Older and easily tired walkers want help on longer outings, but won't wear anything heavy or look after a machine. We need a hip walking assist exoskeleton: worn round the waist and both thighs, it helps each leg swing forward. It carries no body weight and makes no medical claim.

The buyer is a brand selling online. Customers fit it at home from a leaflet, so poor fit and parcel damage drive returns, and a returned unit must be easy to refresh. It is worn over clothes, indoors and out, in sweat, lint and light rain. It must be ready all day without preparation. Thighs swing at up to 200 degrees a second. Wearers also sit, tie shoes and crouch in it.

We plan 10,000 a year. The maker sews and assembles in its own hall, has a small machine shop, and buys from regional firms for forging, moulding, extrusion, casting, sheet and wire work, sintering, cloth cutting, heat treatment and coating.

| Need | Target or limit |
|---|---|
| Mass | 1.2 kg at most |
| Waist | 850 to 1,050 mm |
| Thigh girth | 400 to 500 mm |
| Leg length adjustment | at least 70 mm |
| Help at each hip, long stride, strongest setting | 3 N m |
| Weaker settings | at least a quarter less, by hand |
| Thigh swing from standing | 25° back, 90° forward; no push when seated |
| Crouch, thigh 130° forward | no lasting bend; allow 50 N at each thigh |
| Standing out past the waist, each side | 70 mm at most |
| Life | 5 million strides a leg |
| Packed parcel | 800 mm drop, no damage |
| Works cost | €60 |

**Design reasoning**

**What the body asks**

The thigh band sits about 345 mm from the hip axis at the shortest setting, so 3 N m is a push of only 9 N. The crouch is the hard case: 50 N × 0.345 m = 17 N m, over five times the walking torque. The help must vanish on a chair, yet be there as soon as the thigh passes behind the body.

**Decisions**

1. **The wearer winds a spring; there is no motor.** 3 N m at 200°/s (3.5 rad/s) is about 10 W a hip. Geared motors, a battery and controls for that don't fit a €60 works cost, and they need charging. A spring wound as the thigh goes back returns its energy as the leg swings. There are therefore no cables.

2. **A rigid pod at each hip, not elastic bands.** A band running 80 mm ahead of the hip needs 3 / 0.08 = 38 N, which drags the belt down all day. A pod hinged at the hip gives a torque instead. Its axis lies 48 mm below the middle of the webbing.

3. **A cam and a compression spring, not a torsion spring.** A torsion spring of about 3 mm wire would fit, but once preloaded for more strength it meets the thigh with a jolt at each stride. The cam is round (R10) while the thigh is more than 16° forward, so sitting is free. A hollow flank (R40), tangent to that round, then brings the torque on from zero, and a crowned one (R20) carries it.
   - The spring is 2.5 mm wire, 17 mm outside, at 17.4 N/mm. At full extension it gives 180 to 285 N.
   - The plunger there moves about 11.5 mm a radian: 285 N × 11.5 mm = 3.3 N m.
   - The roller is a 624 ball bearing in a rocker. The rocker's pin takes the side thrust, so the plunger doesn't rub.

4. **The spring lies along the pod's tail.** This keeps the pod 28 mm thick. Its crown is 185 mm from the body's middle and the pad's inner face 123 mm, so it stands out 62 mm. The tail also puts the strength knob within the hand's reach. Six turns of an M6 × 1 screw move the spring's seat 6 mm, and the thread locks itself.

5. **Metal behind the spring, plastic in front.** The spring presses on its housing for life, and plastic would creep. The pod base is die-cast aluminium, with an end wall and two lugs that take the screw's thrust. The cover is ABS and carries no spring load.

6. **The lever stops at 100°; the leg rod springs on.** A stop at 130° would lengthen the lever's slot by about 22 mm and put the front buffer on a cover screw. Instead the 5 mm rod is oil-tempered spring wire.
   - At the shortest setting the strap is 290 mm from the front hinge bush, so 50 N bends the rod by at most 14.5 N m. On 12.3 mm³ that is 1,180 MPa, against a yield of 1,650. At the longest setting the rod is softer and the same crouch takes only an estimated 33 N; a full 50 N there would give 50 N × 364 mm = 18.2 N m, or 1,480 MPa.
   - A 6 mm rod would be twice as stiff and, for the same bend, 20% more stressed. A 4 mm rod would give way 2.4 times as much and lose help in walking.
   - The lever, 10 × 3 mm in hardened 42CrMo4, sees about 319 MPa edgewise (50 N × 319 mm / 50 mm³) and 267 flatwise (50 N × 80 mm / 15 mm³): 586 in all, or 658 at the longest setting, against 1,100.

7. **A free sideways hinge.** The rod turns in two plain bushes in a zinc knuckle, so the leg can move out. A sideways knock in the parcel folds the leg instead of bending the thin lever.

8. **Push from behind the thigh.** The rod runs forward and inward to a plate in front of the thigh, and a padded strap behind takes the push. A moulded sleeve slides 80 mm on the rod. A hand-turned collar squeezes a slit cone onto it, and 26 mm of rod stays in the sleeve at full length.

9. **A belt in three pads, let out at four ends.** One long pad with a single adjuster would shift the pods off the hips. Here 38 mm webbing runs through a buckle in front and a ladder lock at the spine, and all four ends are let out alike.
   - The hip plate holds the webbing at two heads 140 mm apart, so a crouch puts 17 / 0.14 = 121 N on each.
   - Box stitches between the heads keep the plate in place, and a polypropylene leaf in the pad spreads its load.

10. **As few handed pieces as possible.** Only hip plate, pod base, pod cover and rod are left and right. Lever, cam, rocker, bearing cap, side pad layers and the other paired pieces serve both sides, so they run at 20,000 a year or more from one set of tools.

**Making**

- Injection moulded: hip plates and sleeves (PA6-GF30), covers and knobs (ABS), collars and collets (acetal). Most openings are drafted, and edges where mould halves shut on each other lean about 4°.
- Die-cast: pod bases (aluminium), knuckles and spring seats (zinc). Only bearing, pin and thread holes are machined afterwards.
- Stamped: levers, bearing caps and click plates. Cams are blanked, then milled on the rim, induction hardened and ground in the bore.
- Cold headed: pivot pins, plungers and adjusting screws. The rocker is metal injection moulded, because its fork would be slow to mill.
- Bent, coiled or turned: rods, springs, ferrules. The buffers are cut from polyurethane tube.
- Die-cut: foam, cloth, stiffeners, thigh pads and straps. The mesh panels over the webbing are pressed warm.
- Bought: F688 and 624 bearings, bushes, dowels, screws, ball plungers, webbing, tape, buckle and ladder lock.

**Assembly and service**

1. Sew each pad flat, with nothing rigid on it.
2. Thread the webbing's free ends through hip plates, keepers, back pad, ladder lock and buckle.
3. Rivet cam to lever; press in the pivot and its bearings.
4. Fit pins and buffers in the base, then the greased screw, click plate and knob.
5. Lay in the spring, slack, and the plunger; hold the plunger back while rocker and lever go in.
6. Set the cap on its two pins, one in a hole and one in a slot, so that the bearings line up without shims. Screw on cap and cover.
7. Build the leg and screw its knuckle to the lever; thread the straps and pad.
8. Fix each pod to its hip plate with three screws. The same screws let a returned unit have a fresh belt.

**Check against the brief**

- Mass: met, 1.05 kg.
- Waist: met. The pads close to 730 mm; 1,050 mm takes 80 of the 170 mm spare at each end.
- Thigh: met by geometry. The cuff is set at about 455 mm; 500 mm takes 23 mm from each strap and leaves 55 mm of tab. The tabs' grip is to be tested.
- Leg length: met, 80 mm.
- Help: not shown; 3.3 N m at 30° back and an estimated 3.2 at 24°, or about 3.1 after some 4% of friction. The margin is thin and leaves out the spring's tolerance: the weakest spring's torque must be worked out, then confirmed on a sample.
- Weaker settings: met, down to 2.1 N m, 36% less.
- Swing: met, 30° back and 100° forward, with no push between 16° and 100° forward. On a lower seat the rod presses back; the buyer must still say if that is allowed.
- Crouch: 50 N is met, with a factor of 1.4 in the rod at the shortest setting and 1.1 at the longest. The full 130° is to be tested. It needs some give in belt and thigh; on a rigid body it would take an estimated 73 N, and the rod begins to yield near 70. At 50 N about 9° is left to that give; unless wearers show it, the lever must stop later.
- Standing out: met, 62 mm.
- Life: to be tested. The spring's estimated fatigue factor is only about 1.2 at the strongest setting, to be reworked once the wire's grade is chosen.
- Parcel drop: to be tested, once the box is designed.
- Sweat, lint, rain: not shown. The hip bearings are sealed, but the lever's slot is open and some pins are bare steel; drainage and coating must be settled.
- Home fitting: not shown. The webbing needs marks for letting its ends out alike, then a trial with the leaflet.
- Cost: not costed; suppliers' prices are needed before release. The unpowered layout, shared pieces and near-net shapes serve it.

Trade-offs I accept:

- The spring already pushes when the wearer stands still, by an estimated 0.9 to 2.4 N m.
- A belt worn tipped forward delays the help.
- The front head of the hip plate has a weld line that a proof test should watch. Its strength under 121 N, or 149 N at the longest setting, stays open until calculated.

design.py (build123d, millimetres) builds the pieces and their assembly, and ends with product, the parts list, where each made piece names the folder of its shop programs. Its other words: bodies: what moves as one, the first standing still; joins: how the copies of a body hold; joints: a tree, each at 0 in the pose drawn; stops: copies that meet at the end of a range; couples: gears, screws, belts and cables; followers: pushed along until they touch; springs: their two ends; order: each copy with the way it comes from, and how far; show: about six seconds of the product at work; stands: false if it is held, hung or bolted down; mounted: what a wall, door or bench holds; yearly: how many are made in a year; spec: the ratings, loads, sizes and flows of such a product; drives: what moves each axis. Part 1 of 3:

FILE: design.py
"""Hip walking aid: a belt with two sprung hip pods that swing the thighs forward."""
import math
from functools import cache

from build123d import *


DRAFT, LEAST_DRAFT, CAST_DRAFT = 1, 0.6, 2  # on mouldings, on their guides and deep bosses, and on die castings
SHUT_DRAFT = 4  # where a mould's halves shut on each other
UP = (Align.CENTER, Align.CENTER, Align.MIN)
DOWN = (Align.CENTER, Align.CENTER, Align.MAX)

# ---- Axes. x is the wearer's left, y backward. Side 1 is the left, -1 the right.
HIP_X, HIP_Z, TOE = 165, 334, 2  # hip axis in the lever's plane; the pods turn in at the back
TAIL_DROOP = 30  # the pod's tail below level
STANDING, EXTENSION, FLEXION = -14, 30, 100  # standing, the cuff's middle is plumb under the hip axis; the thigh swings so far back and forward from there
HIP_BACK, HIP_FORWARD = STANDING - EXTENSION, STANDING + FLEXION
CROUCH_PUSH = 50  # N at the cuff: on a low seat or in a crouch the lever rests on its stop, and the rod springs on with the thigh
SIDE_IN, SIDE_OUT = -68.6, 244  # the sideways hinge is free until the cuff meets the belt, so that no side push can bend the lever
LENGTH_TRAVEL = 80  # 420 to 500 overall
LEVER_L, LEVER_ANGLE, RAKE = 65, 44, 4  # the knuckle lies ahead of plumb; the leg leans back at its foot
LEG_IN, LEG_AHEAD, LEG_DOWN = 90, 119, 279.5  # from the knuckle to the sleeve's lower end

# ---- Belt. Its line is the middle of the webbing; offsets count outward from it.
BELT_Z, BELT_FRONT, BELT_BACK, BELT_SIDE = 382, -101, 114, (154, -4)
FRONT_SLANT, REAR_SLANT, BELT_RADII = 29, 35, (23, 105, 70)
WEB_W, WEB_T, WEB_GAP, WEB_STEP_R, WEB_STEP = 38, 1.5, 0.1, 10, 15  # 38 mm webbing
WEB_FOLD_X, WEB_FOLD_R = 25, 2.3
WEB_DIP, WEB_DIP_RADII, WEB_DIPS = 45, (2.3, 3.9), (130, 267.5, 286)  # between a plate's heads it dips to the side pad, and is box-stitched there through facing and stiffener
WEB_SPARE = 170  # at each of the four ends. All are let out alike, by 120 for a waist of 1200, so that the pods stay over the hips
PANEL_SPAN, PANEL_LOW, PANEL_TOP = 60, 22.3, 28  # the mesh that covers it between the heads; the spare ends lie under this
PAD_FACE, CLOTH_T, FOAM_T = -4.6, 1, 6
PAD_Z, PAD_END, PAD_END_R = 386, 50, 31  # a side pad is symmetric about its middle height; turned over, it serves the other side
PAD_ROWS = [(92, 32), (135, 34), (175, 34), (215, 33), (255, 31)]  # along the belt, half its height
PAD_REAR, PAD_REAR_R = 299, 29
BACK_FROM, BACK_END_R = 302, 22  # the back pad, symmetric about the spine; the side pads draw away from it for larger waists
BACK_ROWS, BACK_MIDDLE = [(324, 342, 409), (345, 335, 410), (375, 330, 410)], (328, 410)  # along the belt, lower edge, upper edge
BELT_LOOP_AT, BELT_LOOP_W, BELT_LOOP_FOOT = 348, 20, 12  # two loops of tape hang the back pad on the webbing
LADDER_L = 38  # the double ladder lock at the spine
STIFFENER_FROM, STIFFENER_TO, STIFFENER_H, STIFFENER_T, STIFFENER_R = 114, 290, 44, 1.5, 8
BINDING_W, BINDING_T, BINDING_R = 7, 1, 2.6
KEEPER_X, KEEPER_W, KEEPER_WALL = 80, 9, 2
BUCKLE_L, BUCKLE_W, BUCKLE_H, BUCKLE_JOINT, BUCKLE_WALL = 70, 45, 9, 12, 1.5
BUCKLE_BODY, BUCKLE_BAR, BUCKLE_BAY, BUCKLE_BAY_X = 20, 4, (9, 11), -7

# ---- Hip plate. X backward, Y up, Z outward, from the middle of the pod's seat.
PLATE_T, PLATE_INSIDE, PLATE_BEND_R = 3.5, 2.7, 40
PLATE_LOWER = [(-78, 43), (-61, 24), (-50, 6), (-41, -10), (-30, -26), (-17, -37), (1, -42), (20, -37), (35, -19), (42, 3), (50, 21), (62, 33)]
PLATE_UPPER = [(56, 60), (38, 52), (15, 44), (-8, 41), (-28, 41), (-45, 49), (-59, 61), (-76, 71)]
PLINTH_R, PLINTH_DRAFT = 33, 3
PLINTH_WALL, PLINTH_ROOT = 2, 1.2  # the ring is rounded inside where it stands on the plate
PLATE_BOSS_D, PLATE_FLOOR, DRIVER_D = 10.6, 2.5, 6.6
LOOP_W, LOOP_INSET, LOOP_WALL, LOOP_INSIDE, LOOP_BRIDGE, LOOP_PLAY = 20, 0.3, 2.9, -1.1, 3.6, 0.4  # the hook and the tines behind the webbing
STIRRUP_TINE, STIRRUP_T, STIRRUP_FOOT, STIRRUP_R, STIRRUP_ROOT = 5.5, 3.4, 11, 2, 1.2  # behind the front head two tines carry a foot, whose lip under the webbing holds the plate down in a crouch
REAR_TINE = (5.4, 40.2)  # narrower than its window, so that the steel between them leans about 4 degrees where it shuts on the core
FRONT_LOOP, REAR_LOOP = 24, 78  # along the straights from the belt's front and side corners
HEAD_T, HEAD_TOP, HEAD_LOW, HEAD_R, HEAD_RIB, HEAD_SHELF, HEAD_POCKET = 4.5, 35, (-3, -14), 9, 2, 21.4, 2.5
HOOD_DEPTH, HEAD_TAB_W, HEAD_TAB_TOP = 6, 9, 29  # the arch runs in toward the pad as a hood, and a tab stands in its pocket

# ---- Pod. X along the tail, Y up, Z outward, from the hip axis in the seam.
POD_R, TAIL_R, TAIL_L, END_WALL = 42, 11.5, 82, 4
UPPER_FLANK = [(0, 42, 68), (23, 33, 66), (42, 25, 66), (60, 17.5, 69), (73, 13, 77)]  # on the axis, out from it, slant
LOWER_FLANK = [(0, 42, -58), (22, 29, -56), (38, 21, -64), (54, 15, -76), (70, 12.4, -85)]
# levels: height at the hip axis, height at the tail's end, radius there, half width there
COVER_RIM = [(0, 0, 42, 11.5), (2.5, 2.5, 41.7, 11.3)]
COVER_CONE = [COVER_RIM[1], (8.4, 7, 32.3, 9.3), (13.4, 10, 22, 6.2)]
COVER_CROWN = [COVER_CONE[2], (15, 11.1, 13, 3.8), (15.6, 11.5, 4, 1.4)]
COVER_ROOM = [(0, 0, 40, 9.7), (1.7, 2.2, 39.7, 9.5), (6.7, 6, 31.2, 7.8), (11.2, 8.3, 21.4, 5.3), (13.4, 9.5, 5, 1.6)]
BASE_OUT = [(0, 0, 41.3, 11.5), (-5, -5, 40.6, 10.5), (-9.4, -9.4, 38.7, 7.3), (-12, -12, 35.5, 3)]
BASE_ROOM = [(0, 0, 38.5, 9.7), (-4.2, -4.2, 38, 8.9), (-7.6, -7.6, 36.6, 6.4), (-9.5, -9.5, 34.3, 3)]
BASE_BACK, BASE_FLOOR = BASE_OUT[-1][0], BASE_ROOM[-1][0]
RING_R, RING_Z, RING_SPAN, RING_CUT, RING_LIFT = 19.5, 15.9, 100, 2, 0.2  # the crescent in the crown
LEVER_Z, LEVER_T, LEVER_W, LEVER_FOOT, LEVER_HUB, LEVER_NOTCH, SLOT_W = -4, 3, 10, 12, 9.5, 6, 4
ARM_L, ARM_ANGLE = 39, 30  # the lever's arm inside the pod, ahead of plumb; at the rim it cranks forward
LEVER_AT = TAIL_DROOP - 90 - ARM_ANGLE  # the arm's bearing from the tail
SLOT_PAST = (10.5, 9)  # the slot runs this far past each end of the swing
LIP_INSET, LIP_T = 0.2, 1  # the cover's lip over the slot
GATE_W, GATE_H = 8, 1.5  # a flat on the base's rim, where the gate is trimmed
TONGUE_SPAN, TONGUE_H, TONGUE_T, TONGUE_PLAY = (72, 166), 1.5, 1, 0.2

# ---- Inside the pod
PIVOT_D, PIVOT_GRIP, PIVOT_SEAT, PIVOT_COLLAR, PIVOT_COLLAR_T, END_FLOAT = 8, 0.01, 9, 10.4, 0.9, 0.2  # journals m5
BEARING_D, BEARING_W, BEARING_RING, BEARING_FLANGE, BEARING_FLANGE_T = 16, 5, 10.6, 18, 1.1  # F688, in H7 seats
BEARING_BOSS, BEARING_GAP = 21, 0.6
CAM_T, CAM_R, CAM_PAST, CAM_NOSE = 5, 10, 2, 3
CAM_LEAD = STANDING + 16  # the flank begins with the thigh 16 forward of standing, where an unworn leg hangs
HOLLOW_R, HOLLOW_SPAN, CROWN_R = 40, 12, 20  # after the round dwell a hollow arc brings the torque on, and a crowned one carries it
RIVET_D, RIVET_R, RIVET_ANGLE, RIVET_EDGE = 3, 14, 22, 4.8
ROLLER_BORE, ROLLER_D, ROLLER_W, ROLLER_PIN_L = 4, 13, 5, 8  # bearing 624
ROLLER_SHIM_D, ROLLER_SHIM_T, ROLLER_SHIM_PLAY = 6, 0.3, 0.05  # one each side, on the inner ring alone, so that the outer ring runs clear of the fork
ROCKER_AT, ROCKER_NOSE, ROCKER_ROLLER = Vector(32.3, 17), Vector(0, -17.3), Vector(-11, -19)  # its pivot, and from there its ball nose and roller
ROCKER_W, ROCKER_HUB, ROCKER_CHEEK, ROCKER_PLAY, FORK_PLAY, NOSE_R = 8.8, 4.3, 4.2, 0.2, 0.4, 3
ROCKER_FRONT, ROCKER_BACK = [((-15, -5.5), -7)], [((-3.3, -20), 2), ((-3.3, -14), 2), ((0, -8.1), -3.7)]  # centres and radii of its outline
ROCKER_BUSH, ROCKER_PIN_L, ROCKER_BOSS = (4, 5.5, 6), 18, 8.5  # bore, seat, length
PLUNGER_D, PLUNGER_FACE, PLUNGER_SEAT, SOCKET_ANGLE = 17.8, -0.5, 1.5, 120  # from the centre of the rocker's nose
SPIGOT_D, SPIGOT_L, GUIDE_PLAY, GUIDE_Y, GUIDE_W, GUIDE_FROM = 11.5, 4, 0.2, 3.3, 1.4, 26
SPRING_WIRE, SPRING_D, SPRING_COILS, SPRING_FREE = 2.5, 17, 7.5, 45  # 17.4 N/mm: 180 to 285 N and 2.1 to 3.3 N m at full extension
SEAT_D, SEAT_T, SEAT_L, SEAT_RELIEF, SEAT_TRAVEL = 19, 2.2, 9, 1.5, 6
ADJUSTER_D, ADJUSTER_PITCH, ADJUSTER_L, COLLAR_D, COLLAR_T = 6, 1, 16, 10, 2  # M6, left hand
JOURNAL_D, KNURL_D, KNURL_L, SHIM_T, THRUST_D, THRUST_T = 5, 4.5, 6.5, 0.5, 9.5, 0.6
LUG_H, LUG_FOOT, LUG_TOP, LUG_PLAY = 6, 7.2, 4.6, 0.2
CLICK_D, CLICK_T, CLICK_R, CLICK_HOLE, CLICKS, CLICK_GAP = 16, 1, 5.4, 2, 3, 0.3
TENON_Y, TENON_H, TENON_PLAY = 6.9, 2, 0.15  # two tenons on the base's end key the click plate, whose ring keeps the adjuster in
BALL_D, DETENT_D, DETENT_L, DETENT_RIM, DETENT_RIM_T = 3, 4, 5, 4.6, 1  # ball plunger 4 x 5
KNOB_D, KNOB_L, KNOB_WALL, KNOB_GAP, KNOB_FLUTES = 19, 9.5, 1.8, 0.4, 18
BUFFER_D, BUFFER_BORE, BUFFER_H, BUFFER_Z, BUFFER_ALONG = 10, 6.5, 5, -7.7, (30, 27)  # cut from polyurethane tube
SCREW_D, PILOT_D, PILOT_DEPTHS, CLEAR_D, SCREW_HEAD, BOSS_D, BOSS_SINK = 2.9, 2.4, (16.5, 15, 14), 3.2, 6.2, 6.4, 0.8
TAP_D, TAP_DRILL, TAP_DEPTH, TAP_HOLE = 3, 2.5, 7.5, 9.5  # M3
CAP_T, CAP_R, CAP_EAR, CAP_NOTCH, CAP_SCREW_AT, CAP_PIN_PLAY = 2, 11.5, 3.5, ((31, 0), -10), (15, 14.5), 0.03
EAR_RELIEF = [(4.2, 4), (4, 6.8), (1.6, 8.8)]  # radius and height of a hollow in the cover, over the cap's rear ear and its screw
PIN_GRIP = 0.02  # the holes that hold dowel pins are reamed so much under size
DOWEL_D, DOWEL_L, DOWEL_AT = 3, 8, Vector(-7.2, 15.4)  # with the rocker's pin it lines the cap's bearing up with the base's
DOWEL_SLOT = 0.5  # the cap's hole for it is a slot, so much longer than wide, that points at the rocker's pin
COVER_SCREWS, COVER_SEAT, COVER_BOSS_Z = [(-17.5, 19.2), (50, 12.6), (45, -12.3)], -9.3, -7.3
PLATE_SCREW_R, PLATE_SCREW_AT, PLATE_SPIGOT = 24, (65, 185, 285), 2

# ---- Leg
KNUCKLE_R, KNUCKLE_FACE, KNUCKLE_END, KNUCKLE_PITCH, KNUCKLE_GROOVE = 6.5, 8.5, 6.5, 16, 0.5
KNUCKLE_SCREW, PEG_HOLE, PEG_PLAY, PEG_H = 4, 6, 0.1, 2.7  # M4, through two pegs that carry the torque in the lever's reamed holes
HINGE_BUSH, BUSH_T, BUSH_PLAY, HINGE_FLOAT = (5, 7, 5, 11), 1, 0.06, 0.2  # bore, seat, length, flange; the float at each end
END_WASHER_D, END_WASHER_T, END_SCREW_L = 9, 0.8, 6  # ISO 7093 M3
FERRULE_D, FERRULE_L, FERRULE_NOSE, FERRULE_TAPER, FERRULE_BORE = 10, 14.5, 7.5, 4, 5.2  # bonded on the rod with elastic methacrylate, at a gauged length from its end; the bore leaves the rod room to flex
ROD_D, ROD_AHEAD, ROD_DROP, ROD_RADII, ROD_END, ROD_CHAMFER = 5, 63, 50, (28, 60), 4, 0.3
SLEEVE_D, SLEEVE_L, SLEEVE_BORE, SLEEVE_MOUTH, SLEEVE_WAIST = 11.5, 110, 5.2, 6.4, 62  # the bore guides the rod above its waist
THREAD_D, THREAD_PITCH, THREAD_L, RELIEF_D, RELIEF_L = 12, 1, 7.5, 10.6, 2  # M12 x 1
SIGHT_D, SIGHT_FIRST, SIGHT_PITCH, SIGHTS = 1.8, 38, 15, 5
STOP_PIN_D, STOP_PIN_L, STOP_PIN_Z, STOP_SLOT_W = 2, 8, 9, 2.3
NUT_D, NUT_Z, NUT_SKIRT, NUT_NECK_D, NUT_NECK, NUT_L, NUT_HOLE = 18, 100, 9.5, 11.8, 4, 19, 5.6
NUT_MOUTH_D, NUT_MOUTH, NUT_THREAD, NUT_ROOM = 12.3, 1.5, 11, 12.5
COLLET_D, COLLET_FOOT, COLLET_CONE, COLLET_ANGLE, COLLET_BORE, COLLET_SLIT = 7.8, 2.6, 3.6, 15, 4.94, 1.2
THIGH_R, THIGH_T, THIGH_FRONT, THIGH_BLEND = 60, 3, -1.5, 5
THIGH_BODY, THIGH_SLOT, THIGH_W, THIGH_SHOULDER = 16, 25, 31.5, (31, 47)
HOOK_LIP, HOOK_TOP, HOOK_FOOT = 18.5, 36, 7
STRAP_Z, STRAP_W, STRAP_T, STRAP_OUT, STRAP_IN, STRAP_TIP_R = 20.5, 20, 1.5, 78, 40, 8  # the tab grips the pad or its own strap: thighs to 560
CUFF_R, CUFF_SLANT, CUFF_LEAD = 66, 32, 24  # an oval, flat behind the thigh
CUFF_T, CUFF_START, CUFF_END_H, CUFF_H = 4, 9, 20, 42  # the pad's ends are as narrow as the strap, and draw through the hooks: thighs from 360


# ---------------------------------------------------------------- plane geometry
def polar(radius, angle, origin=(0, 0)):
    return Vector(origin) + Vector(radius, 0).rotate(Axis.Z, angle)


def bearing_of(way):
    return math.degrees(math.atan2(way.Y, way.X))


def tan(angle):
    return math.tan(math.radians(angle))


def turn(radius, angle):
    """One step of a band's course: its length, and how far it turns to the left."""
    return radius * math.radians(abs(angle)), angle


def through(corners, radii):
    """Steps along straight lines with rounded corners."""
    legs = [Vector(b) - Vector(a) for a, b in zip(corners, corners[1:])]
    angles = [math.degrees(math.atan2(a.cross(b).Z, a.dot(b))) for a, b in zip(legs, legs[1:])]
    cuts = [0, *(r * tan(abs(a) / 2) for r, a in zip(radii, angles)), 0]
    steps = []
    for k, leg in enumerate(legs):
        steps.append((leg.length - cuts[k] - cuts[k + 1], 0))
        if k < len(angles):
            steps.append(turn(radii[k], angles[k]))
    return steps


def length_of(steps):
    return sum(length for length, _ in steps)


def beside(steps, offset):
    return [(length + offset * math.radians(angle), angle) for length, angle in steps]


def backward(steps):
    return [(length, -angle) for length, angle in reversed(steps)]


def both_halves(steps):
    """A course that goes on as its own mirror image."""
    return [*steps[:-1], (2 * steps[-1][0], 0), *reversed(steps[:-1])]


def stretch(steps, start, end):
    """The steps between two distances."""
    part, s = [], 0
    for length, angle in steps:
        taken = min(s + length, end) - max(s, start)
        if taken > 1e-6:
            part.append((taken, angle * taken / length))
        s += length
    return part


def along(course, s, offset=0):
    """Point and heading at s along a course (start, heading, steps), offset to its right."""
    point, heading, steps = Vector(course[0]), course[1], course[2]
    for length, angle in stretch(steps, 0, s):
        chord = length * math.sin(math.radians(angle / 2)) / math.radians(angle / 2) if angle else length
        point, heading = polar(chord, heading + angle / 2, point), heading + angle
    return polar(offset, heading - 90, point), heading


def part_of(course, start, end):
    return (*along(course, start), stretch(course[2], start, end))


def band(course, inner, outer):
    """The plan of a band that follows a course."""
    with BuildSketch() as plan:
        with BuildLine():
            s = 0
            for length, angle in course[2]:
                for offset in (inner, outer):
                    a, middle, b = (along(course, s + length * f, offset)[0] for f in (0, 0.5, 1))
                    ThreePointArc(a, middle, b) if angle else Line(a, b)
                s += length
            for end in (0, s):
                Line(along(course, end, inner)[0], along(course, end, outer)[0])
        make_face()
    return Face(plan.face().outer_wire()) if plan.face().normal_at().Z > 0 else -plan.face()


def pattern(points, count):
    """Even points round a cloth pattern (along the course, height) that runs smoothly through the given ones."""
    outline = Edge.make_spline([Vector(p) for p in points], periodic=True)
    return [outline.position_at(k / count) for k in range(count)]


def wrap(course, point, offset):
    return along(course, point.X, offset)[0] + Vector(0, 0, point.Y)


def wrapped(course, points, inner, outer):
    """A layer of cloth or foam, cut to a pattern and laid round a course."""
    low, high = min(p.Y for p in points), max(p.Y for p in points)
    reach = part_of(course, min(p.X for p in points) - 2, max(p.X for p in points) + 2)
    wall = Solid.extrude(band(reach, inner, outer).moved(Location((0, 0, low - 2))), (0, 0, high - low + 4))
    rims = [Edge.make_spline([wrap(course, p, offset) for p in points], periodic=True, parameters=list(range(len(points) + 1))) for offset in (inner - 1, outer + 1)]
    return min(wall.split(Face.make_surface_from_curves(*rims), keep=Keep.ALL), key=lambda s: s.bounding_box().size.Z)


def sector(start, end, radius):
    """A fan about the origin, counter-clockwise from start to end."""
    with BuildSketch() as fan:
        Polygon((0, 0), *(polar(radius, start + (end - start) * k / 4) for k in range(5)), align=None)
    return fan.face()


def oblong(x0, x1, y0, y1, z=0):
    return Face(Wire.make_polygon([(x0, y0, z), (x1, y0, z), (x1, y1, z), (x0, y1, z)]))


def at_height(face, z):
    return face.moved(Location((0, 0, z)))


def mirrored(shape, plane=Plane.XZ):
    with BuildPart() as other:
        add(shape.mirror(plane))
    return other.part


# ---------------------------------------------------------------- frames
def hip_frame(side):
    return Location((side * HIP_X, 0, HIP_Z), (0, 0, side * TOE))


def pod_frame(side):
    tail = polar(1, -TAIL_DROOP)
    return hip_frame(side) * Location(Plane((-side * LEVER_Z, 0, 0), (0, tail.X, tail.Y), (side, 0, 0)))


def plate_frame(side):
    return hip_frame(side) * Location(Plane((side * (BASE_BACK - LEVER_Z), 0, 0), (0, 1, 0), (side, 0, 0)))


def leg_frame(side):
    foot = polar(LEVER_L, -90 - LEVER_ANGLE)
    return hip_frame(side) * Location((side * (LEVER_T / 2 + KNUCKLE_FACE), foot.X, foot.Y), (RAKE, 0, 0))


def knuckle_frame(side):
    return leg_frame(side) * Location(Plane((0, 0, 0), (0, -1, 0), (side, 0, 0)))


def sleeve_frame(side):
    return leg_frame(side) * Location((-side * LEG_IN, -LEG_AHEAD, -LEG_DOWN))


def in_pod(side, at, z, flip=False):
    return pod_frame(side) * Location((Vector(at).X, side * Vector(at).Y, z), (180 * flip, 0, 0))


def on_lever(side, z):
    return in_pod(side, (0, 0), z, side < 0) * Rot(0, 0, LEVER_AT)


def in_tail(side, x, z=0):
    """A round piece in the tail, its own Z toward the knob and its Y outward."""
    return in_pod(side, (x, 0), z) * Location(Plane.YZ)


# ---------------------------------------------------------------- belt
BELT_CORNERS = [(0, BELT_FRONT), (BELT_SIDE[0] - (BELT_SIDE[1] - BELT_FRONT) * tan(FRONT_SLANT), BELT_FRONT), BELT_SIDE,
                (BELT_SIDE[0] - (BELT_BACK - BELT_SIDE[1]) * tan(REAR_SLANT), BELT_BACK), (0, BELT_BACK)]
HALF_BELT = through(BELT_CORNERS, BELT_RADII)
BELT = ((0, BELT_FRONT), 0, both_halves(HALF_BELT))
GIRTH = length_of(BELT[2])
PAD_LAYERS = {"facing": (PAD_FACE - CLOTH_T, PAD_FACE), "foam": (PAD_FACE - CLOTH_T - FOAM_T, PAD_FACE - CLOTH_T),
              "lining": (PAD_FACE - 2 * CLOTH_T - FOAM_T, PAD_FACE - CLOTH_T - FOAM_T)}
STIFFENER_LAYER = (PAD_FACE - CLOTH_T - STIFFENER_T, PAD_FACE - CLOTH_T)
STIFFENER = part_of(BELT, STIFFENER_FROM, STIFFENER_TO)
PANEL_CENTRE, PANEL_HEADING = along(BELT, length_of(HALF_BELT[:3]) + HALF_BELT[3][0] / 2, -BELT_RADII[1])
BELT_LOOP_CENTRE, BELT_LOOP_HEADING = along(BELT, BELT_LOOP_AT, -BELT_RADII[2])
WEB_RIDE = PAD_FACE + BINDING_T + WEB_GAP + WEB_T / 2  # behind the plates the webbing rides over the bindings


def jog(rise, radii, angle):
    """Steps that carry a band to its left by rise, and how far it goes on meanwhile."""
    slant = (rise - sum(radii) * (1 - math.cos(math.radians(angle)))) / math.sin(math.radians(angle))
    steps = [turn(radii[0], angle), (slant, 0), turn(radii[1], -angle)]
    return steps, along(((0, 0), 0, steps), length_of(steps))[0].X


def webbing_course():
    """One side's length: from a spare end forward, round the buckle's bar, back along the pads, round the ladder lock's bar, and forward to the other spare end."""
    layer, sewn, under_bar = WEB_T + WEB_GAP, PAD_FACE + WEB_T / 2, BUCKLE_L / 2 - WEB_FOLD_X
    (dip, dip_l), (ride, ride_l) = (jog(-depth, WEB_DIP_RADII, WEB_DIP) for depth in (sewn, WEB_RIDE))
    step, step_l = jog(2 * WEB_FOLD_R - layer, (WEB_STEP_R, WEB_STEP_R), WEB_STEP)
    front, rear, behind = WEB_DIPS
    inner = [*stretch(HALF_BELT, WEB_FOLD_X, front), *dip, *beside(stretch(HALF_BELT, front + dip_l, rear - dip_l), sewn), *reversed(dip), *stretch(HALF_BELT, rear, behind),
             *ride, *beside(stretch(HALF_BELT, behind + ride_l, GIRTH / 2 - LADDER_L / 2 + under_bar), WEB_RIDE)]
    length, fold = length_of(inner), [*step, (under_bar, 0), turn(WEB_FOLD_R, -180)]
    front_end, rear_end = (backward(beside(stretch(inner, *span), layer)) for span in ((under_bar + step_l, WEB_SPARE), (length - WEB_SPARE, length - under_bar - step_l)))
    start, heading = along((*along(BELT, WEB_FOLD_X), inner), WEB_SPARE, layer)
    return start, heading + 180, [*front_end, *fold, *inner, *reversed(fold), *rear_end]


def corner(radius, centre, start, end):
    """Points of a cloth pattern on a rounded corner."""
    return [tuple(polar(radius, angle, centre))[:2] for angle in range(start, end + 1, 20)]


@cache
def side_pattern():
    upper = [*corner(PAD_REAR_R, (PAD_REAR - PAD_REAR_R, 0), 20, 80), *reversed(PAD_ROWS), *corner(PAD_END_R, (PAD_END + PAD_END_R, 0), 100, 160)]
    return pattern([(PAD_REAR, 0), *upper, (PAD_END, 0), *((s, -z) for s, z in reversed(upper))], 120)


@cache
def back_pattern():
    s, low, top = BACK_ROWS[0]
    end = [*corner(BACK_END_R, (s, top - BACK_END_R), 110, 170), (BACK_FROM, (low + top) / 2), *corner(BACK_END_R, (s, low + BACK_END_R + 1), 190, 250)]
    left = [*((s, top) for s, _, top in reversed(BACK_ROWS)), *end, *((s, low) for s, low, _ in BACK_ROWS)]
    right = [(GIRTH - s, z) for s, z in reversed(left)]
    return pattern([(GIRTH / 2, BACK_MIDDLE[0]), *right, (GIRTH / 2, BACK_MIDDLE[1]), *left], 120)


def pad_layer(points, name):
    with BuildPart() as layer:
        add(wrapped(BELT, points, *PAD_LAYERS[name]))
    return layer.part


def make_belt_facing():
    return pad_layer(side_pattern(), "facing")


def make_belt_foam():
    return pad_layer(side_pattern(), "foam")


def make_belt_lining():
    return pad_layer(side_pattern(), "lining")


def make_back_facing():
    return pad_layer(back_pattern(), "facing")


def make_back_foam():
    return pad_layer(back_pattern(), "foam")


def make_back_lining():
    return pad_layer(back_pattern(), "lining")


def make_belt_stiffener():
    with BuildPart() as stiffener:
        extrude(band(STIFFENER, *STIFFENER_LAYER), STIFFENER_H / 2, both=True)
        fillet([e for e in stiffener.edges().filter_by(GeomType.LINE) if abs(e.length - STIFFENER_T) < 1e-3], STIFFENER_R)
    return stiffener.part


def bound_edge(points):
    """Tape folded over a pad's edge; its ends meet at the pattern's first point."""
    inner, outer = PAD_LAYERS["lining"][0], PAD_FACE
    thick, middle = outer - inner, (outer + inner) / 2
    with BuildSketch() as fold:
        with Locations((0, BINDING_W / 2 - BINDING_T)):
            Rectangle(thick + 2 * BINDING_T, BINDING_W)
        fillet(fold.vertices().group_by(Axis.Y)[0], BINDING_R)
        Rectangle(thick, BINDING_W, align=(Align.CENTER, Align.MIN), mode=Mode.SUBTRACT)
    stations = [points[0] + (points[1] - points[0]) * 0.05, *points[1:], points[0] + (points[-1] - points[0]) * 0.05]
    sections = []
    for k, point in enumerate(stations):
        way = points[(k + 1) % len(points)] - points[k - 1]
        heading = along(BELT, point.X)[1]
        forward = polar(way.X, heading) + Vector(0, 0, way.Y)
        sections.append(Plane(wrap(BELT, point, middle), polar(-1, heading - 90), forward) * fold.face())
    with BuildPart() as binding:
        loft(sections)
    return binding.part


def make_binding():
    return bound_edge(side_pattern())


def make_back_binding():
    return bound_edge(back_pattern())


def make_webbing():
    with BuildPart() as webbing:
        extrude(band(webbing_course(), -WEB_T / 2, WEB_T / 2), WEB_W / 2, both=True)
    return webbing.part


def panel_line(out=0):
    """Radius and height of the side panel's inner face, or of a layer outside it."""
    foot, edge = BELT_RADII[1] + PAD_FACE, WEB_W / 2 + WEB_GAP
    crown = foot + 2 * (WEB_T + WEB_GAP) + out
    return [(foot + 1.4 * out, -PANEL_LOW), (crown, -edge - 0.4 * out), (crown, edge + 0.2 * out), (foot + 1.1 * out, PANEL_TOP)]


def make_side_panel():
    """Edge-stitched on the facing, above and below the webbing."""
    reach = polar(BELT_RADII[1], PANEL_SPAN / 2).Y
    with BuildPart() as panel:
        with BuildSketch(Plane.XZ):
            Polygon(*panel_line(), *reversed(panel_line(CLOTH_T)), align=None)
        revolve()
        extrude(oblong(0, 2 * BELT_RADII[1], -reach, reach), PANEL_TOP, both=True, mode=Mode.INTERSECT)
    return panel.part


def make_belt_loop():
    """Tape over the doubled webbing; its feet are turned under and bar-tacked on the back pad's facing."""
    foot, high = BELT_RADII[2] + PAD_FACE, WEB_W + 2 * WEB_GAP
    thick, span = 2 * (CLOTH_T + WEB_T) + 3 * WEB_GAP, math.degrees(BELT_LOOP_W / BELT_RADII[2])
    with BuildPart() as loop:
        with BuildSketch(Plane.XZ.rotated((0, 0, -span / 2))):
            with Locations((foot + thick / 2, 0)):
                RectangleRounded(thick, high + 2 * CLOTH_T, CLOTH_T + 0.3)
                RectangleRounded(thick - 2 * CLOTH_T, high, 0.3, mode=Mode.SUBTRACT)
            with Locations((foot, 0)):
                Rectangle(thick, high - 2 * BELT_LOOP_FOOT, mode=Mode.SUBTRACT)
        revolve(revolution_arc=span)
    return loop.part


def make_keeper():
    thick, wide = 2 * WEB_T - 0.2, WEB_W - 0.2  # snug on the doubled webbing
    with BuildPart() as keeper:
        with BuildSketch():
            RectangleRounded(wide + 2 * KEEPER_WALL, thick + 2 * KEEPER_WALL, KEEPER_WALL + 0.3)
        extrude(amount=KEEPER_W / 2, both=True, taper=DRAFT)
        with BuildSketch():
            RectangleRounded(wide, thick, 0.3)
        extrude(amount=KEEPER_W / 2, both=True, taper=-DRAFT, mode=Mode.SUBTRACT)
    return keeper.part


def laddered(start, end, ladders):
    """A buckle's outside from start to end, with a ladder that holds the webbing at each x in ladders."""
    opening, fold = BUCKLE_L / 2 - BUCKLE_BAR - BUCKLE_BODY, BUCKLE_L / 2 - WEB_FOLD_X
    with BuildPart() as frame:
        with BuildSketch():
            with Locations(((start + end) / 2, 0)):
                RectangleRounded(end - start, BUCKLE_W, 2.5)
        extrude(amount=BUCKLE_H)
        fillet(frame.edges().filter_by(Plane.XY), 0.8)
        for x in ladders:
            with Locations((x - math.copysign(BUCKLE_BAR + opening / 2, x), 0, 0)):
                Box(opening, WEB_W + 1, BUCKLE_H, align=UP, mode=Mode.SUBTRACT)
            with Locations((x, 0, 0)):  # both layers pass under the end bar
                Box(2 * BUCKLE_BAR, WEB_W + 1, 2 * WEB_FOLD_R + WEB_T + WEB_GAP, align=UP, mode=Mode.SUBTRACT)
            with BuildSketch(Plane.XZ):
                with Locations((x - math.copysign(fold - 0.5, x), WEB_T / 2 + WEB_FOLD_R)):
                    SlotCenterToCenter(1, 2 * WEB_FOLD_R - WEB_T)
            extrude(amount=WEB_W / 2 + 1, both=True)
    return frame.part


def make_ladder_lock():
    return laddered(-LADDER_L / 2, LADDER_L / 2, (-LADDER_L / 2, LADDER_L / 2))


def make_buckle_socket():
    with BuildPart() as socket:
        add(laddered(-BUCKLE_L / 2, BUCKLE_JOINT, [-BUCKLE_L / 2]))
        with BuildSketch():  # bays where the fingers reach the prongs
            with Locations(*[(BUCKLE_BAY_X, way * (BUCKLE_W / 2 + 4)) for way in (1, -1)]):
                Ellipse(*BUCKLE_BAY)
        extrude(amount=BUCKLE_H, mode=Mode.SUBTRACT)
        extrude(oblong(2 - BUCKLE_BODY, BUCKLE_JOINT, 3 - BUCKLE_W / 2, BUCKLE_W / 2 - 3, BUCKLE_WALL), BUCKLE_H - 2 * BUCKLE_WALL, mode=Mode.SUBTRACT)
    return socket.part


def make_buckle_plug():
    edge, shoulder = BUCKLE_W / 2, BUCKLE_BAY_X + BUCKLE_BAY[0] - 3
    with BuildPart() as plug:
        add(laddered(BUCKLE_JOINT + 0.2, BUCKLE_L / 2, [BUCKLE_L / 2]))
        with BuildSketch(Plane.XY.offset(BUCKLE_WALL + 0.2)):
            with BuildLine():
                Polyline((BUCKLE_JOINT + 1, edge - 6.5), (BUCKLE_JOINT + 1, edge - 3.3), (shoulder, edge - 3.3), (shoulder, edge - 0.5))
                ThreePointArc((shoulder, edge - 0.5), (shoulder - 9, edge - 2), (3 - BUCKLE_BODY, edge - 7))
                Polyline((3 - BUCKLE_BODY, edge - 7), (3 - BUCKLE_BODY, edge - 10), (shoulder, edge - 6.5), (BUCKLE_JOINT + 1, edge - 6.5))
            make_face()
            mirror(about=Plane.XZ)
            Rectangle(2 * BUCKLE_JOINT + 2, 5)  # the guide between the prongs
        extrude(amount=BUCKLE_H - 2 * BUCKLE_WALL - 0.4)
    return plug.part


# ---------------------------------------------------------------- hip plate
TO_PLATE = plate_frame(1).inverse()
PLATE_COURSE = (BELT_CORNERS[1], 90 - FRONT_SLANT, through(BELT_CORNERS[1:4], [PLATE_BEND_R]))
PLATE_SCREWS = [polar(PLATE_SCREW_R, angle) for angle in PLATE_SCREW_AT]  # in the pod
PLATE_HOLES = [p.rotate(Axis.Z, -TAIL_DROOP) for p in PLATE_SCREWS]  # the same in the plate
DRIVER_HOLE = Vector(COVER_SCREWS[0]).rotate(Axis.Z, -TAIL_DROOP)  # the one cover screw that lies behind the plate
TUNNEL_H = WEB_W + 2 * LOOP_PLAY
BRIDGE_X, BRIDGE_Y = LOOP_W / 2 - LOOP_INSET, TUNNEL_H / 2 + LOOP_BRIDGE  # the outer corner of what lies behind a head
STIRRUP_X, STIRRUP_Y = BRIDGE_X - STIRRUP_TINE, STIRRUP_FOOT - BRIDGE_Y  # where a tine meets the foot


def loop_plane(rear, out=0):
    """The inner face of the front or rear head, or that face carried out along the mould's pull: x backward along the webbing, y up from its middle."""
    heading = 90 + REAR_SLANT if rear else 90 - FRONT_SLANT
    middle = polar(REAR_LOOP, heading, BELT_SIDE) if rear else polar(FRONT_LOOP, heading, PLATE_COURSE[0])
    origin = polar(PLATE_INSIDE, heading - 90, middle) + Vector(0, 0, BELT_Z)
    root = Plane(TO_PLATE * Location(Plane(origin, polar(1, heading), polar(1, heading - 90))))
    return Plane(root.origin + Vector(0, 0, out / root.z_dir.Z), root.x_dir, root.z_dir)


def drawn(plane, face, depth, draft=1.5 * DRAFT):
    """A face on a slanted plane, carried along the mould's pull until it is depth off that plane, with draft."""
    rise = depth / plane.z_dir.Z
    smaller = Face(face.outer_wire().offset_2d(-abs(rise) * tan(draft), kind=Kind.INTERSECTION))
    return Solid.make_loft([(plane * face).outer_wire(), at_height(plane * smaller, rise).outer_wire()])


def head_outline(rear):
    half, low = LOOP_W / 2, (-TUNNEL_H / 2 - LOOP_BRIDGE - 0.3,) * 2 if rear else HEAD_LOW
    with BuildSketch() as head:
        Polygon((-half, low[0]), (half, low[1]), (half, HEAD_TOP), (-half, HEAD_TOP), align=None)
        fillet(head.vertices().group_by(Axis.Y)[-1], HEAD_R)
        if rear:
            fillet(head.vertices().group_by(Axis.Y)[0], HEAD_RIB)
    return head.face()


def head_fields(rear):
    """What the ribs of a head leave open: two windows and a pocket above them."""
    with BuildSketch() as fields:
        add(head_outline(rear))
        offset(amount=-HEAD_RIB, kind=Kind.INTERSECTION)
        with Locations((0, HEAD_SHELF), (0, -HEAD_SHELF)):
            Rectangle(LOOP_W, HEAD_RIB, mode=Mode.SUBTRACT)
        Rectangle(HEAD_RIB, 2 * HEAD_SHELF, mode=Mode.SUBTRACT)
    return fields.faces().sort_by(Axis.Y)


def rear_tine(field):
    """The bar that lies behind the webbing, under a window of the rear head."""
    x, (wide, long) = field.center().X, REAR_TINE
    return oblong(x - wide / 2, x + wide / 2, -long / 2, long / 2)


def windows(rear):
    """The steel that passes through a head; at the rear it goes on to form the tines behind the webbing."""
    mouth, floor, fields = loop_plane(rear, HEAD_T + 0.1), loop_plane(rear, LOOP_INSIDE - PLATE_INSIDE), head_fields(rear)[:2]
    if rear:
        return [Solid.make_loft([(mouth * field).outer_wire(), (floor * rear_tine(field)).outer_wire()]) for field in fields]
    return [drawn(mouth, field, -HEAD_T - 0.2) for field in fields]


def hood(rear):
    """The rim of a head's arch, carried in over the webbing."""
    def over(face, y):
        return (face & oblong(-LOOP_W, LOOP_W, y, 2 * HEAD_TOP)).faces()[0]

    rim = over(Face(head_outline(rear).outer_wire().offset_2d(-0.1)), TUNNEL_H / 2 + 1)
    room = over(Face(head_fields(rear)[-1].outer_wire().offset_2d(-0.2)), TUNNEL_H / 2 + LOOP_BRIDGE + 0.3)
    return drawn(loop_plane(rear), rim, -HOOD_DEPTH).cut(drawn(loop_plane(rear, -HOOD_DEPTH - 0.1), room, HOOD_DEPTH + 0.1))


def stirrup_outline():
    with BuildSketch() as stirrup:
        Rectangle(2 * BRIDGE_X, 2 * BRIDGE_Y)
        add(oblong(-STIRRUP_X, STIRRUP_X, STIRRUP_Y, BRIDGE_Y), mode=Mode.SUBTRACT)
        fillet(stirrup.vertices().group_by(Axis.Y)[1], STIRRUP_R)
    return stirrup.face()


def hook_throat(way, low):
    """The room for the webbing between the front head and one of its tines, which a prong of the slide forms from below."""
    rims = []
    for y in (TUNNEL_H / 2, -low):
        more = (TUNNEL_H / 2 - y) * tan(LEAST_DRAFT)
        inner, outer = way * (STIRRUP_X - 0.2 - 1.2 * more), way * (LOOP_W / 2 + 0.2 + 1.2 * more)
        roof, floor = loop_plane(False, more), loop_plane(False, LOOP_INSIDE - PLATE_INSIDE - more)
        rims.append(Wire.make_polygon([plane.from_local_coords((x, y, 0)) for plane, x in ((roof, inner), (roof, outer), (floor, outer), (floor, inner))]))
    return Solid.make_loft(rims)


def lip_room():
    """The room for the webbing over the stirrup's lip, which the cavity forms between the prongs, below the head."""
    mouth, floor = loop_plane(False), loop_plane(False, LOOP_INSIDE - PLATE_INSIDE)
    depth, low, top = mouth.origin.Z - floor.origin.Z, -TUNNEL_H / 2, STIRRUP_Y + STIRRUP_R / 2
    corners = ((floor, low), (floor, top), (mouth, top + depth * tan(SHUT_DRAFT)), (mouth, low - depth * tan(DRAFT)))
    section = Face(Wire.make_polygon([plane.from_local_coords((0.4 - STIRRUP_X, y, 0)) for plane, y in corners]))
    root = section.vertices().group_by(Axis.Z)[0].sort_by(Axis.Y)[:1]
    return Solid.extrude(section.fillet_2d(STIRRUP_ROOT, root), floor.x_dir * 2 * (STIRRUP_X - 0.4))


def plate_sheet(inner, outer, longer=0):
    start, heading, steps = PLATE_COURSE
    course = (polar(-longer, heading, start), heading, [(steps[0][0] + longer, 0), steps[1], (steps[2][0] + longer, 0)])
    return TO_PLATE * Solid.extrude(at_height(band(course, inner, outer), HIP_Z - 100), (0, 0, 250))


def plate_outline(z):
    """The plate's edge as the mould draws it, at a depth under the pod's seat."""
    edges = []
    for points in (PLATE_LOWER, PLATE_UPPER):
        curve, steps = Edge.make_spline([Vector(*p, z) for p in points]), range(2 * len(points) + 1)
        edges.append(Edge.make_spline([curve @ (k / steps[-1]) + (curve % (k / steps[-1])).rotate(Axis.Z, 90) * z * tan(DRAFT) for k in steps], parameters=list(steps)))
    lower, upper = edges
    return Face(Wire([lower, Edge.make_line(lower @ 1, upper @ 0), upper, Edge.make_line(upper @ 1, lower @ 0)]))

@cache
def make_left_hip_plate():
    """It goes on the finished side pad: the webbing's free rear end is threaded through the closed rear head, and the front head hooks on. The stitching between them keeps it in its place."""
    deep, edge = 60, TUNNEL_H / 2
    floor, back = loop_plane(True, LOOP_INSIDE - PLATE_INSIDE), LOOP_INSIDE - LOOP_WALL - PLATE_INSIDE
    behind = plate_sheet(PLATE_INSIDE - 28, PLATE_INSIDE + PLATE_T / 2)
    with BuildPart() as ring:  # a ring and three bosses carry the pod
        with BuildSketch():
            Circle(PLINTH_R)
        extrude(amount=-deep / 2, taper=-PLINTH_DRAFT)
        with BuildSketch():
            Circle(PLINTH_R - PLINTH_WALL)
        extrude(amount=-deep / 2, taper=DRAFT / 2 + 0.1, mode=Mode.SUBTRACT)
        add(behind, mode=Mode.SUBTRACT)
    with BuildPart() as bosses:
        with BuildSketch():
            with Locations(*PLATE_HOLES):
                Circle(PLATE_BOSS_D / 2)
            for hole in PLATE_HOLES:  # a rib ties each boss to the ring
                SlotCenterPoint(hole * 1.1, hole.normalized() * (PLINTH_R - PLINTH_WALL), HEAD_RIB)
        extrude(amount=-deep / 2, taper=-DRAFT)
        add(behind, mode=Mode.SUBTRACT)
    with BuildPart() as plate:
        loft([plate_outline(0), plate_outline(-deep)], ruled=True)
        add(plate_sheet(PLATE_INSIDE, PLATE_INSIDE + PLATE_T), mode=Mode.INTERSECT)
        add(ring.part)
        fillet([e for e in plate.edges(Select.NEW) if math.hypot(e.center().X, e.center().Y) < PLINTH_R], PLINTH_ROOT)
        add(bosses.part)
        add(drawn(loop_plane(False), stirrup_outline(), LOOP_INSIDE - STIRRUP_T - PLATE_INSIDE))
        for rear in (False, True):
            add(drawn(loop_plane(rear), head_outline(rear), HEAD_T))
            for way in (1, -1) if rear else (1,):
                add(drawn(loop_plane(rear), oblong(-BRIDGE_X, BRIDGE_X, *sorted((way * edge, way * BRIDGE_Y))), back))
            add(hood(rear))
            add(windows(rear), mode=Mode.SUBTRACT)
            add(drawn(loop_plane(rear, HEAD_T + 0.1), head_fields(rear)[-1], -HEAD_POCKET), mode=Mode.SUBTRACT)
            add(drawn(loop_plane(rear, HEAD_T - HEAD_POCKET), oblong(-HEAD_TAB_W / 2, HEAD_TAB_W / 2, HEAD_SHELF, HEAD_TAB_TOP), HEAD_POCKET - 0.7))
        add([hook_throat(1, WEB_W), hook_throat(-1, WEB_W), lip_room()], mode=Mode.SUBTRACT)
        for field in head_fields(True)[:2]:
            add(drawn(floor, rear_tine(field), -LOOP_WALL))
        with Locations(*PLATE_HOLES):
            Cylinder(BOSS_D / 2 + 0.1, PLATE_SPIGOT, align=DOWN, mode=Mode.SUBTRACT)
            Cylinder(CLEAR_D / 2, deep, mode=Mode.SUBTRACT)
        with BuildSketch(Plane.XY.offset(-PLATE_SPIGOT - PLATE_FLOOR)):
            with Locations(*PLATE_HOLES):
                Circle(SCREW_HEAD / 2)
        extrude(amount=-deep / 2, taper=-DRAFT, mode=Mode.SUBTRACT)
        with BuildSketch():
            with Locations(DRIVER_HOLE):
                Circle(DRIVER_D / 2)
        extrude(amount=-deep / 2, taper=DRAFT, mode=Mode.SUBTRACT)
    return plate.part


def make_right_hip_plate():
    return mirrored(make_left_hip_plate())


# ---------------------------------------------------------------- pod
def teardrop(z, z_tail, radius, half, length):
    """One level of the pod: round about the hip axis, and running out along the tail."""
    def spot(x, y):
        return Vector(x, y, z + (z_tail - z) * x / TAIL_L)

    def flank(rows, way):
        outs = [polar(half + (r - TAIL_R) * (radius - half) / (POD_R - TAIL_R), slant, (x * length / TAIL_L, 0)) for x, r, slant in rows]
        points = [*(spot(p.X, p.Y) for p in outs), spot(length - abs(z_tail) * tan(LEAST_DRAFT), way * half)]
        starts, ends = polar(1, rows[0][2] - 90 * way), polar(1, -5 * way)
        return Edge.make_spline(points, [spot(t.X, t.Y) - spot(0, 0) for t in (starts, ends)])

    upper, lower = flank(UPPER_FLANK, 1), flank(LOWER_FLANK, -1)
    nose = Edge.make_three_point_arc(upper @ 0, spot(-radius, 0), lower @ 0)
    return Face(Wire([nose, lower, Edge.make_line(lower @ 1, upper @ 1), upper]))


def levels(rows, length=TAIL_L):
    return [teardrop(*row, length) for row in rows]


def roller_on(centre, radius, hip=0):
    """Where the rocker holds the roller's centre as it runs on one arc of the cam, with the hip so far forward. A negative radius is hollow."""
    arm, pitch, way = ROCKER_ROLLER.length, radius + ROLLER_D / 2, centre.rotate(Axis.Z, -hip) - ROCKER_AT
    spread = math.degrees(math.acos((arm ** 2 + way.length ** 2 - pitch ** 2) / (2 * arm * way.length)))
    return polar(arm, bearing_of(way) + math.copysign(spread, pitch), ROCKER_AT)


def roller_in_cam(centre, radius, hip):
    return roller_on(centre, radius, hip).rotate(Axis.Z, hip)


DWELL = (Vector(0, 0), CAM_R)
HOLLOW = (polar(CAM_R + HOLLOW_R, bearing_of(roller_in_cam(*DWELL, CAM_LEAD))), -HOLLOW_R)
CROWN = (polar(HOLLOW_R + CROWN_R, bearing_of(roller_in_cam(*HOLLOW, CAM_LEAD - HOLLOW_SPAN) - HOLLOW[0]), HOLLOW[0]), CROWN_R)


def rocker_angle(hip):
    arc = DWELL if hip >= CAM_LEAD else HOLLOW if hip > CAM_LEAD - HOLLOW_SPAN else CROWN
    return bearing_of(roller_on(*arc, hip) - ROCKER_AT) - bearing_of(ROCKER_ROLLER)


def on_rocker(point, hip=0):
    return ROCKER_AT + point.rotate(Axis.Z, rocker_angle(hip))


def plunger_x(hip):
    """Where the plunger stands on the spring's axis, with the rocker's nose in its socket."""
    nose = on_rocker(ROCKER_NOSE, hip)
    return nose.X + abs(nose.Y) / tan(SOCKET_ANGLE / 2)


ROLLER_AT, PLUNGER_X = on_rocker(ROCKER_ROLLER), plunger_x(0)
GUIDE_Z = SPRING_D / 2 + GUIDE_PLAY
PIVOT_LOW, PIVOT_HIGH = LEVER_Z - LEVER_T / 2 - BEARING_GAP, CAM_T / 2 + PIVOT_COLLAR_T  # the shoulders that the bearings stand on
BASE_SEAT_Z, CAP_Z = PIVOT_LOW - BEARING_FLANGE_T, PIVOT_HIGH + BEARING_FLANGE_T + END_FLOAT
ROCKER_SEAT_Z = -ROCKER_W / 2 - ROCKER_PLAY
THRUST_X = TAIL_L - END_WALL - SHIM_T - THRUST_T  # the collar's face on its washers
SEAT_X = THRUST_X - COLLAR_T - SEAT_T - SEAT_TRAVEL / 2  # the spring's rear end, at middle strength
SPRING_FITTED = SEAT_X - PLUNGER_X - PLUNGER_SEAT
KNOB_X, KNOB_SKIRT = TAIL_L + KNOB_GAP, CLICK_T + CLICK_GAP - KNOB_GAP
BALL_X = TAIL_L + CLICK_T + math.sqrt(BALL_D ** 2 - CLICK_HOLE ** 2) / 2
BUFFERS = [Vector(x, way * (LEVER_W + BUFFER_D) / 2).rotate(Axis.Z, LEVER_AT - swing) for x, way, swing in zip(BUFFER_ALONG, (1, -1), (HIP_BACK, HIP_FORWARD))]
CAP_SCREWS = [Vector(CAP_SCREW_AT), BUFFERS[0]]
CAP_PIN_HOLE, CAP_SLOT_W, CAP_SLOT_ANGLE = ROCKER_BUSH[0] + CAP_PIN_PLAY, DOWEL_D + CAP_PIN_PLAY, bearing_of(ROCKER_AT - DOWEL_AT)
ROCKER_HOLES = [(Vector(0, 0), ROCKER_BUSH[1]), (ROCKER_ROLLER, ROLLER_BORE - PIN_GRIP)]
DOWEL_DEPTH = DOWEL_L - CAP_T + 1
SLOT = (LEVER_AT - HIP_FORWARD - SLOT_PAST[0], LEVER_AT - HIP_BACK + SLOT_PAST[1])


def thrust_lugs():
    """Two prongs carry the base's end wall up beside the adjuster, so that the spring bears on metal alone."""
    front, rear, lean = TAIL_L - END_WALL, TAIL_L, LUG_H * tan(LEAST_DRAFT)
    inner = JOURNAL_D / 2 + 0.1
    return [Solid.make_loft([oblong(front, rear, *sorted((way * inner, way * LUG_FOOT))).outer_wire(),
                             oblong(front + lean, rear - lean, *sorted((way * (inner + LUG_H * tan(CAST_DRAFT)), way * LUG_TOP)), LUG_H).outer_wire()]) for way in (1, -1)]


def lug_notch():
    """Their room in the cover, which comes down between them to the adjuster. All its edges lean, as the mould's halves shut on each other along them."""
    top, tip = LUG_H + LUG_PLAY, JOURNAL_D / 2 + 0.1
    inner = tip + LUG_H * tan(CAST_DRAFT) - LUG_PLAY
    half = [(LUG_FOOT + LUG_PLAY, 0), (LUG_TOP + LUG_PLAY, top), (inner, top), (inner - (top - tip) * tan(SHUT_DRAFT), tip)]
    with BuildPart() as notch:
        with BuildSketch(Plane.YZ.offset(TAIL_L - END_WALL - LUG_PLAY)):
            Polygon(*half, *((-y, z) for y, z in reversed(half)), align=None)
        extrude(amount=2 * END_WALL)
    return notch.part


def ear_relief():
    return turned((0, EAR_RELIEF[0][1]), *EAR_RELIEF, (0, EAR_RELIEF[-1][1])).moved(Location(CAP_SCREWS[1]))


def tail_ribs(way, draft):
    """Ribs in one shell that cradle plunger and spring, keep the seat from turning and end its travel."""
    stop = SEAT_X - SEAT_TRAVEL / 2 - SPRING_D / 4 * tan(draft)
    with BuildPart() as ribs:
        extrude(oblong(stop - 1.5, stop, -25, 25), 15, dir=(0, 0, way), taper=-draft)
        with BuildSketch(Plane.YZ):
            Circle(GUIDE_Z + 0.15)
        extrude(amount=TAIL_L, mode=Mode.SUBTRACT)
        for y in (-GUIDE_Y, GUIDE_Y):
            extrude(oblong(GUIDE_FROM, TAIL_L, y - GUIDE_W / 2, y + GUIDE_W / 2, way * GUIDE_Z), 7, dir=(0, 0, way), taper=-draft)
    return ribs.part


def lever_slot(radius):
    with BuildPart() as slot:
        extrude(at_height(sector(*SLOT, radius), LEVER_Z - SLOT_W / 2), SLOT_W / 2 - LEVER_Z, taper=-SHUT_DRAFT)
        Cylinder(POD_R - 7, -2 * BASE_BACK, mode=Mode.SUBTRACT)
    return slot.part


@cache
def pod_base_casting():
    def posts(points, diameter, top):
        with BuildSketch(Plane.XY.offset(top)) as circles:
            with Locations(*points):
                Circle(diameter / 2)
        return extrude(circles.sketch, BASE_FLOOR - 1 - top, taper=-CAST_DRAFT, mode=Mode.PRIVATE)

    with BuildPart() as room:
        loft(levels(BASE_ROOM, TAIL_L - END_WALL))
        add(tail_ribs(-1, CAST_DRAFT), mode=Mode.SUBTRACT)
        add(posts([(0, 0)], BEARING_BOSS, BASE_SEAT_Z), mode=Mode.SUBTRACT)
        add(posts([ROCKER_AT], ROCKER_BOSS, ROCKER_SEAT_Z), mode=Mode.SUBTRACT)
        add(posts(BUFFERS, BUFFER_D - 1.5, BUFFER_Z), mode=Mode.SUBTRACT)
        add(posts(COVER_SCREWS, SCREW_HEAD + 3.2, COVER_BOSS_Z + BOSS_SINK), mode=Mode.SUBTRACT)
        add(posts(PLATE_SCREWS, BOSS_D, LEVER_Z - SLOT_W / 2 - 0.2), mode=Mode.SUBTRACT)
    with BuildPart() as base:
        loft(levels(BASE_OUT))
        add(room.part, mode=Mode.SUBTRACT)
        add(lever_slot(POD_R + 15), mode=Mode.SUBTRACT)
        add(posts([CAP_SCREW_AT, DOWEL_AT, *BUFFERS], BOSS_D, CAP_Z))
        fillet(base.edges().filter_by(GeomType.CIRCLE).filter_by(lambda e: e.is_closed and abs(e.center().Z - BASE_FLOOR) < 0.01), 0.5)
        with BuildSketch(Plane.XZ.rotated((0, 0, TONGUE_SPAN[0]))):  # a tongue behind the cover's rim
            with Locations((COVER_ROOM[1][2] - TONGUE_PLAY - TONGUE_T, -0.5)):
                Rectangle(TONGUE_T, TONGUE_H + 0.5, align=Align.MIN)
        revolve(revolution_arc=TONGUE_SPAN[1] - TONGUE_SPAN[0])
        extrude(oblong(-GATE_W / 2, GATE_W / 2, BASE_OUT[0][2] - 2, BASE_OUT[0][2]), -GATE_H, taper=CAST_DRAFT)
        with BuildSketch(Plane.XY.offset(BASE_BACK)):  # spigots that locate the pod on its plate
            with Locations(*PLATE_SCREWS):
                Circle(BOSS_D / 2)
        extrude(amount=-PLATE_SPIGOT, taper=CAST_DRAFT)
        with Locations((0, 0, BASE_SEAT_Z)):
            Cone(BEARING_D / 2 - 0.8, BEARING_D / 2 - 0.5, BASE_SEAT_Z - BASE_BACK, align=DOWN, mode=Mode.SUBTRACT)
        with Locations(*[(x, y, COVER_SEAT) for x, y in COVER_SCREWS]):
            Cone(SCREW_HEAD / 2 + 0.2, SCREW_HEAD / 2, 4, align=DOWN, mode=Mode.SUBTRACT)
            Cone(CLEAR_D / 2, CLEAR_D / 2 + 0.2, 4, align=UP, mode=Mode.SUBTRACT)
        with Locations(*[(x, y, COVER_BOSS_Z) for x, y in COVER_SCREWS]):
            Cone(BOSS_D / 2 + 0.1, BOSS_D / 2 + 0.1 - COVER_BOSS_Z * tan(CAST_DRAFT), -COVER_BOSS_Z, align=UP, mode=Mode.SUBTRACT)
        with BuildSketch(Plane.YZ.offset(THRUST_X - 1)):
            Circle(JOURNAL_D / 2 + 0.1)
        extrude(amount=2 * END_WALL, mode=Mode.SUBTRACT)
        add(thrust_lugs())
        for way in (1, -1):
            extrude(oblong(TAIL_L - 1, TAIL_L + CLICK_T, *sorted((way * TENON_Y, way * CLICK_D / 2))), TENON_H, dir=(0, 0, -1), taper=CAST_DRAFT)
    return base.part


@cache
def make_left_pod_base():
    with BuildPart() as base:
        add(pod_base_casting())
        with Locations((0, 0, BASE_SEAT_Z)):
            CounterSinkHole(BEARING_D / 2, BEARING_D / 2 + 0.3, -BASE_BACK, 90)
        with Locations((ROCKER_AT.X, ROCKER_AT.Y, ROCKER_SEAT_Z)):
            CounterSinkHole((ROCKER_BUSH[0] - PIN_GRIP) / 2, ROCKER_BUSH[0] / 2 + 0.3, -BASE_BACK, 90)
        with Locations((DOWEL_AT.X, DOWEL_AT.Y, CAP_Z)):
            CounterSinkHole((DOWEL_D - PIN_GRIP) / 2, DOWEL_D / 2 + 0.3, DOWEL_DEPTH, 90)
        with Locations(*PLATE_SCREWS):
            Cylinder(TAP_D / 2, -3 * BASE_BACK, mode=Mode.SUBTRACT)
        with Locations(*[(p.X, p.Y, CAP_Z) for p in CAP_SCREWS]):
            Cylinder(TAP_D / 2, TAP_DEPTH, align=DOWN, mode=Mode.SUBTRACT)
            Cylinder(TAP_DRILL / 2, TAP_HOLE, align=DOWN, mode=Mode.SUBTRACT)
    return base.part


def make_right_pod_base():
    return mirrored(make_left_pod_base())


@cache
def make_left_pod_cover():
    with BuildPart() as room:
        loft(levels(COVER_ROOM, TAIL_L - END_WALL), ruled=True)
        add(ear_relief())
        add(tail_ribs(1, LEAST_DRAFT), mode=Mode.SUBTRACT)
        with BuildSketch():
            with Locations(*COVER_SCREWS):
                Circle(BOSS_D / 2)
        extrude(amount=15, taper=-LEAST_DRAFT, mode=Mode.SUBTRACT)
    with BuildPart() as crescent:
        with BuildLine() as arc:
            ThreePointArc(*(polar(RING_R, 180 + a) + Vector(0, 0, RING_Z + RING_LIFT * bool(a)) for a in (-RING_SPAN, 0, RING_SPAN)))
        with BuildSketch(Plane(arc.line @ 0, z_dir=arc.line % 0)):
            Circle(RING_CUT)
        sweep()
    with BuildPart() as cover:
        for rows in (COVER_RIM, COVER_CONE, COVER_CROWN):
            loft(levels(rows))
        add(room.part, mode=Mode.SUBTRACT)
        add(crescent.part, mode=Mode.SUBTRACT)
        with BuildSketch():  # the lip that closes the slot down to the lever
            for inset, mode in ((LIP_INSET, Mode.ADD), (LIP_INSET + LIP_T, Mode.SUBTRACT)):
                add(teardrop(0, 0, BASE_OUT[0][2] - inset, TAIL_R - inset, TAIL_L), mode=mode)
            add(sector(SLOT[0] + 0.5, SLOT[1] - 0.5, 2 * POD_R), mode=Mode.INTERSECT)
        extrude(amount=-LEVER_Z - SLOT_W / 2, dir=(0, 0, -1))
        with BuildSketch():
            with Locations(*COVER_SCREWS):
                Circle(BOSS_D / 2)
        extrude(amount=COVER_BOSS_Z, taper=LEAST_DRAFT)
        for (x, y), depth in zip(COVER_SCREWS, PILOT_DEPTHS):
            with Locations((x, y, COVER_BOSS_Z)):
                Cone(PILOT_D / 2, PILOT_D / 2 - depth * tan(LEAST_DRAFT), depth, align=UP, mode=Mode.SUBTRACT)
        add(lug_notch(), mode=Mode.SUBTRACT)
    return cover.part


def make_right_pod_cover():
    return mirrored(make_left_pod_cover())


RIVETS = [polar(RIVET_R, way * RIVET_ANGLE) for way in (1, -1)]
LEVER_HOLES = [polar(k * KNUCKLE_PITCH, ARM_ANGLE + RAKE - 90, polar(LEVER_L, ARM_ANGLE - LEVER_ANGLE)) for k in (0, 1)]


def belted(circles):
    """The outline that a belt takes round circles (centre, radius), listed counter-clockwise: (start, end, centre, radius) of each arc. A negative radius is hollow."""
    normals = []
    for (a, ra), (b, rb) in zip(circles, [*circles[1:], circles[0]]):
        way = b - a
        normals.append(bearing_of(way) - math.degrees(math.acos(max(-1, min(1, (ra - rb) / way.length)))))
    return [(normals[k - 1], normals[k - 1] + (normals[k] - normals[k - 1]) % math.copysign(360, circle[1]), *circle) for k, circle in enumerate(circles)]


def outline_of(arcs):
    with BuildSketch() as shape:
        with BuildLine():
            for (start, end, centre, radius), (onward, _, next_centre, next_radius) in zip(arcs, [*arcs[1:], arcs[0]]):
                ThreePointArc(*(polar(radius, a, centre) for a in (start, (start + end) / 2, end)))
                a, b = polar(radius, end, centre), polar(next_radius, onward, next_centre)
                if (a - b).length > 1e-4:
                    Line(a, b)
        make_face()
    return shape.face()
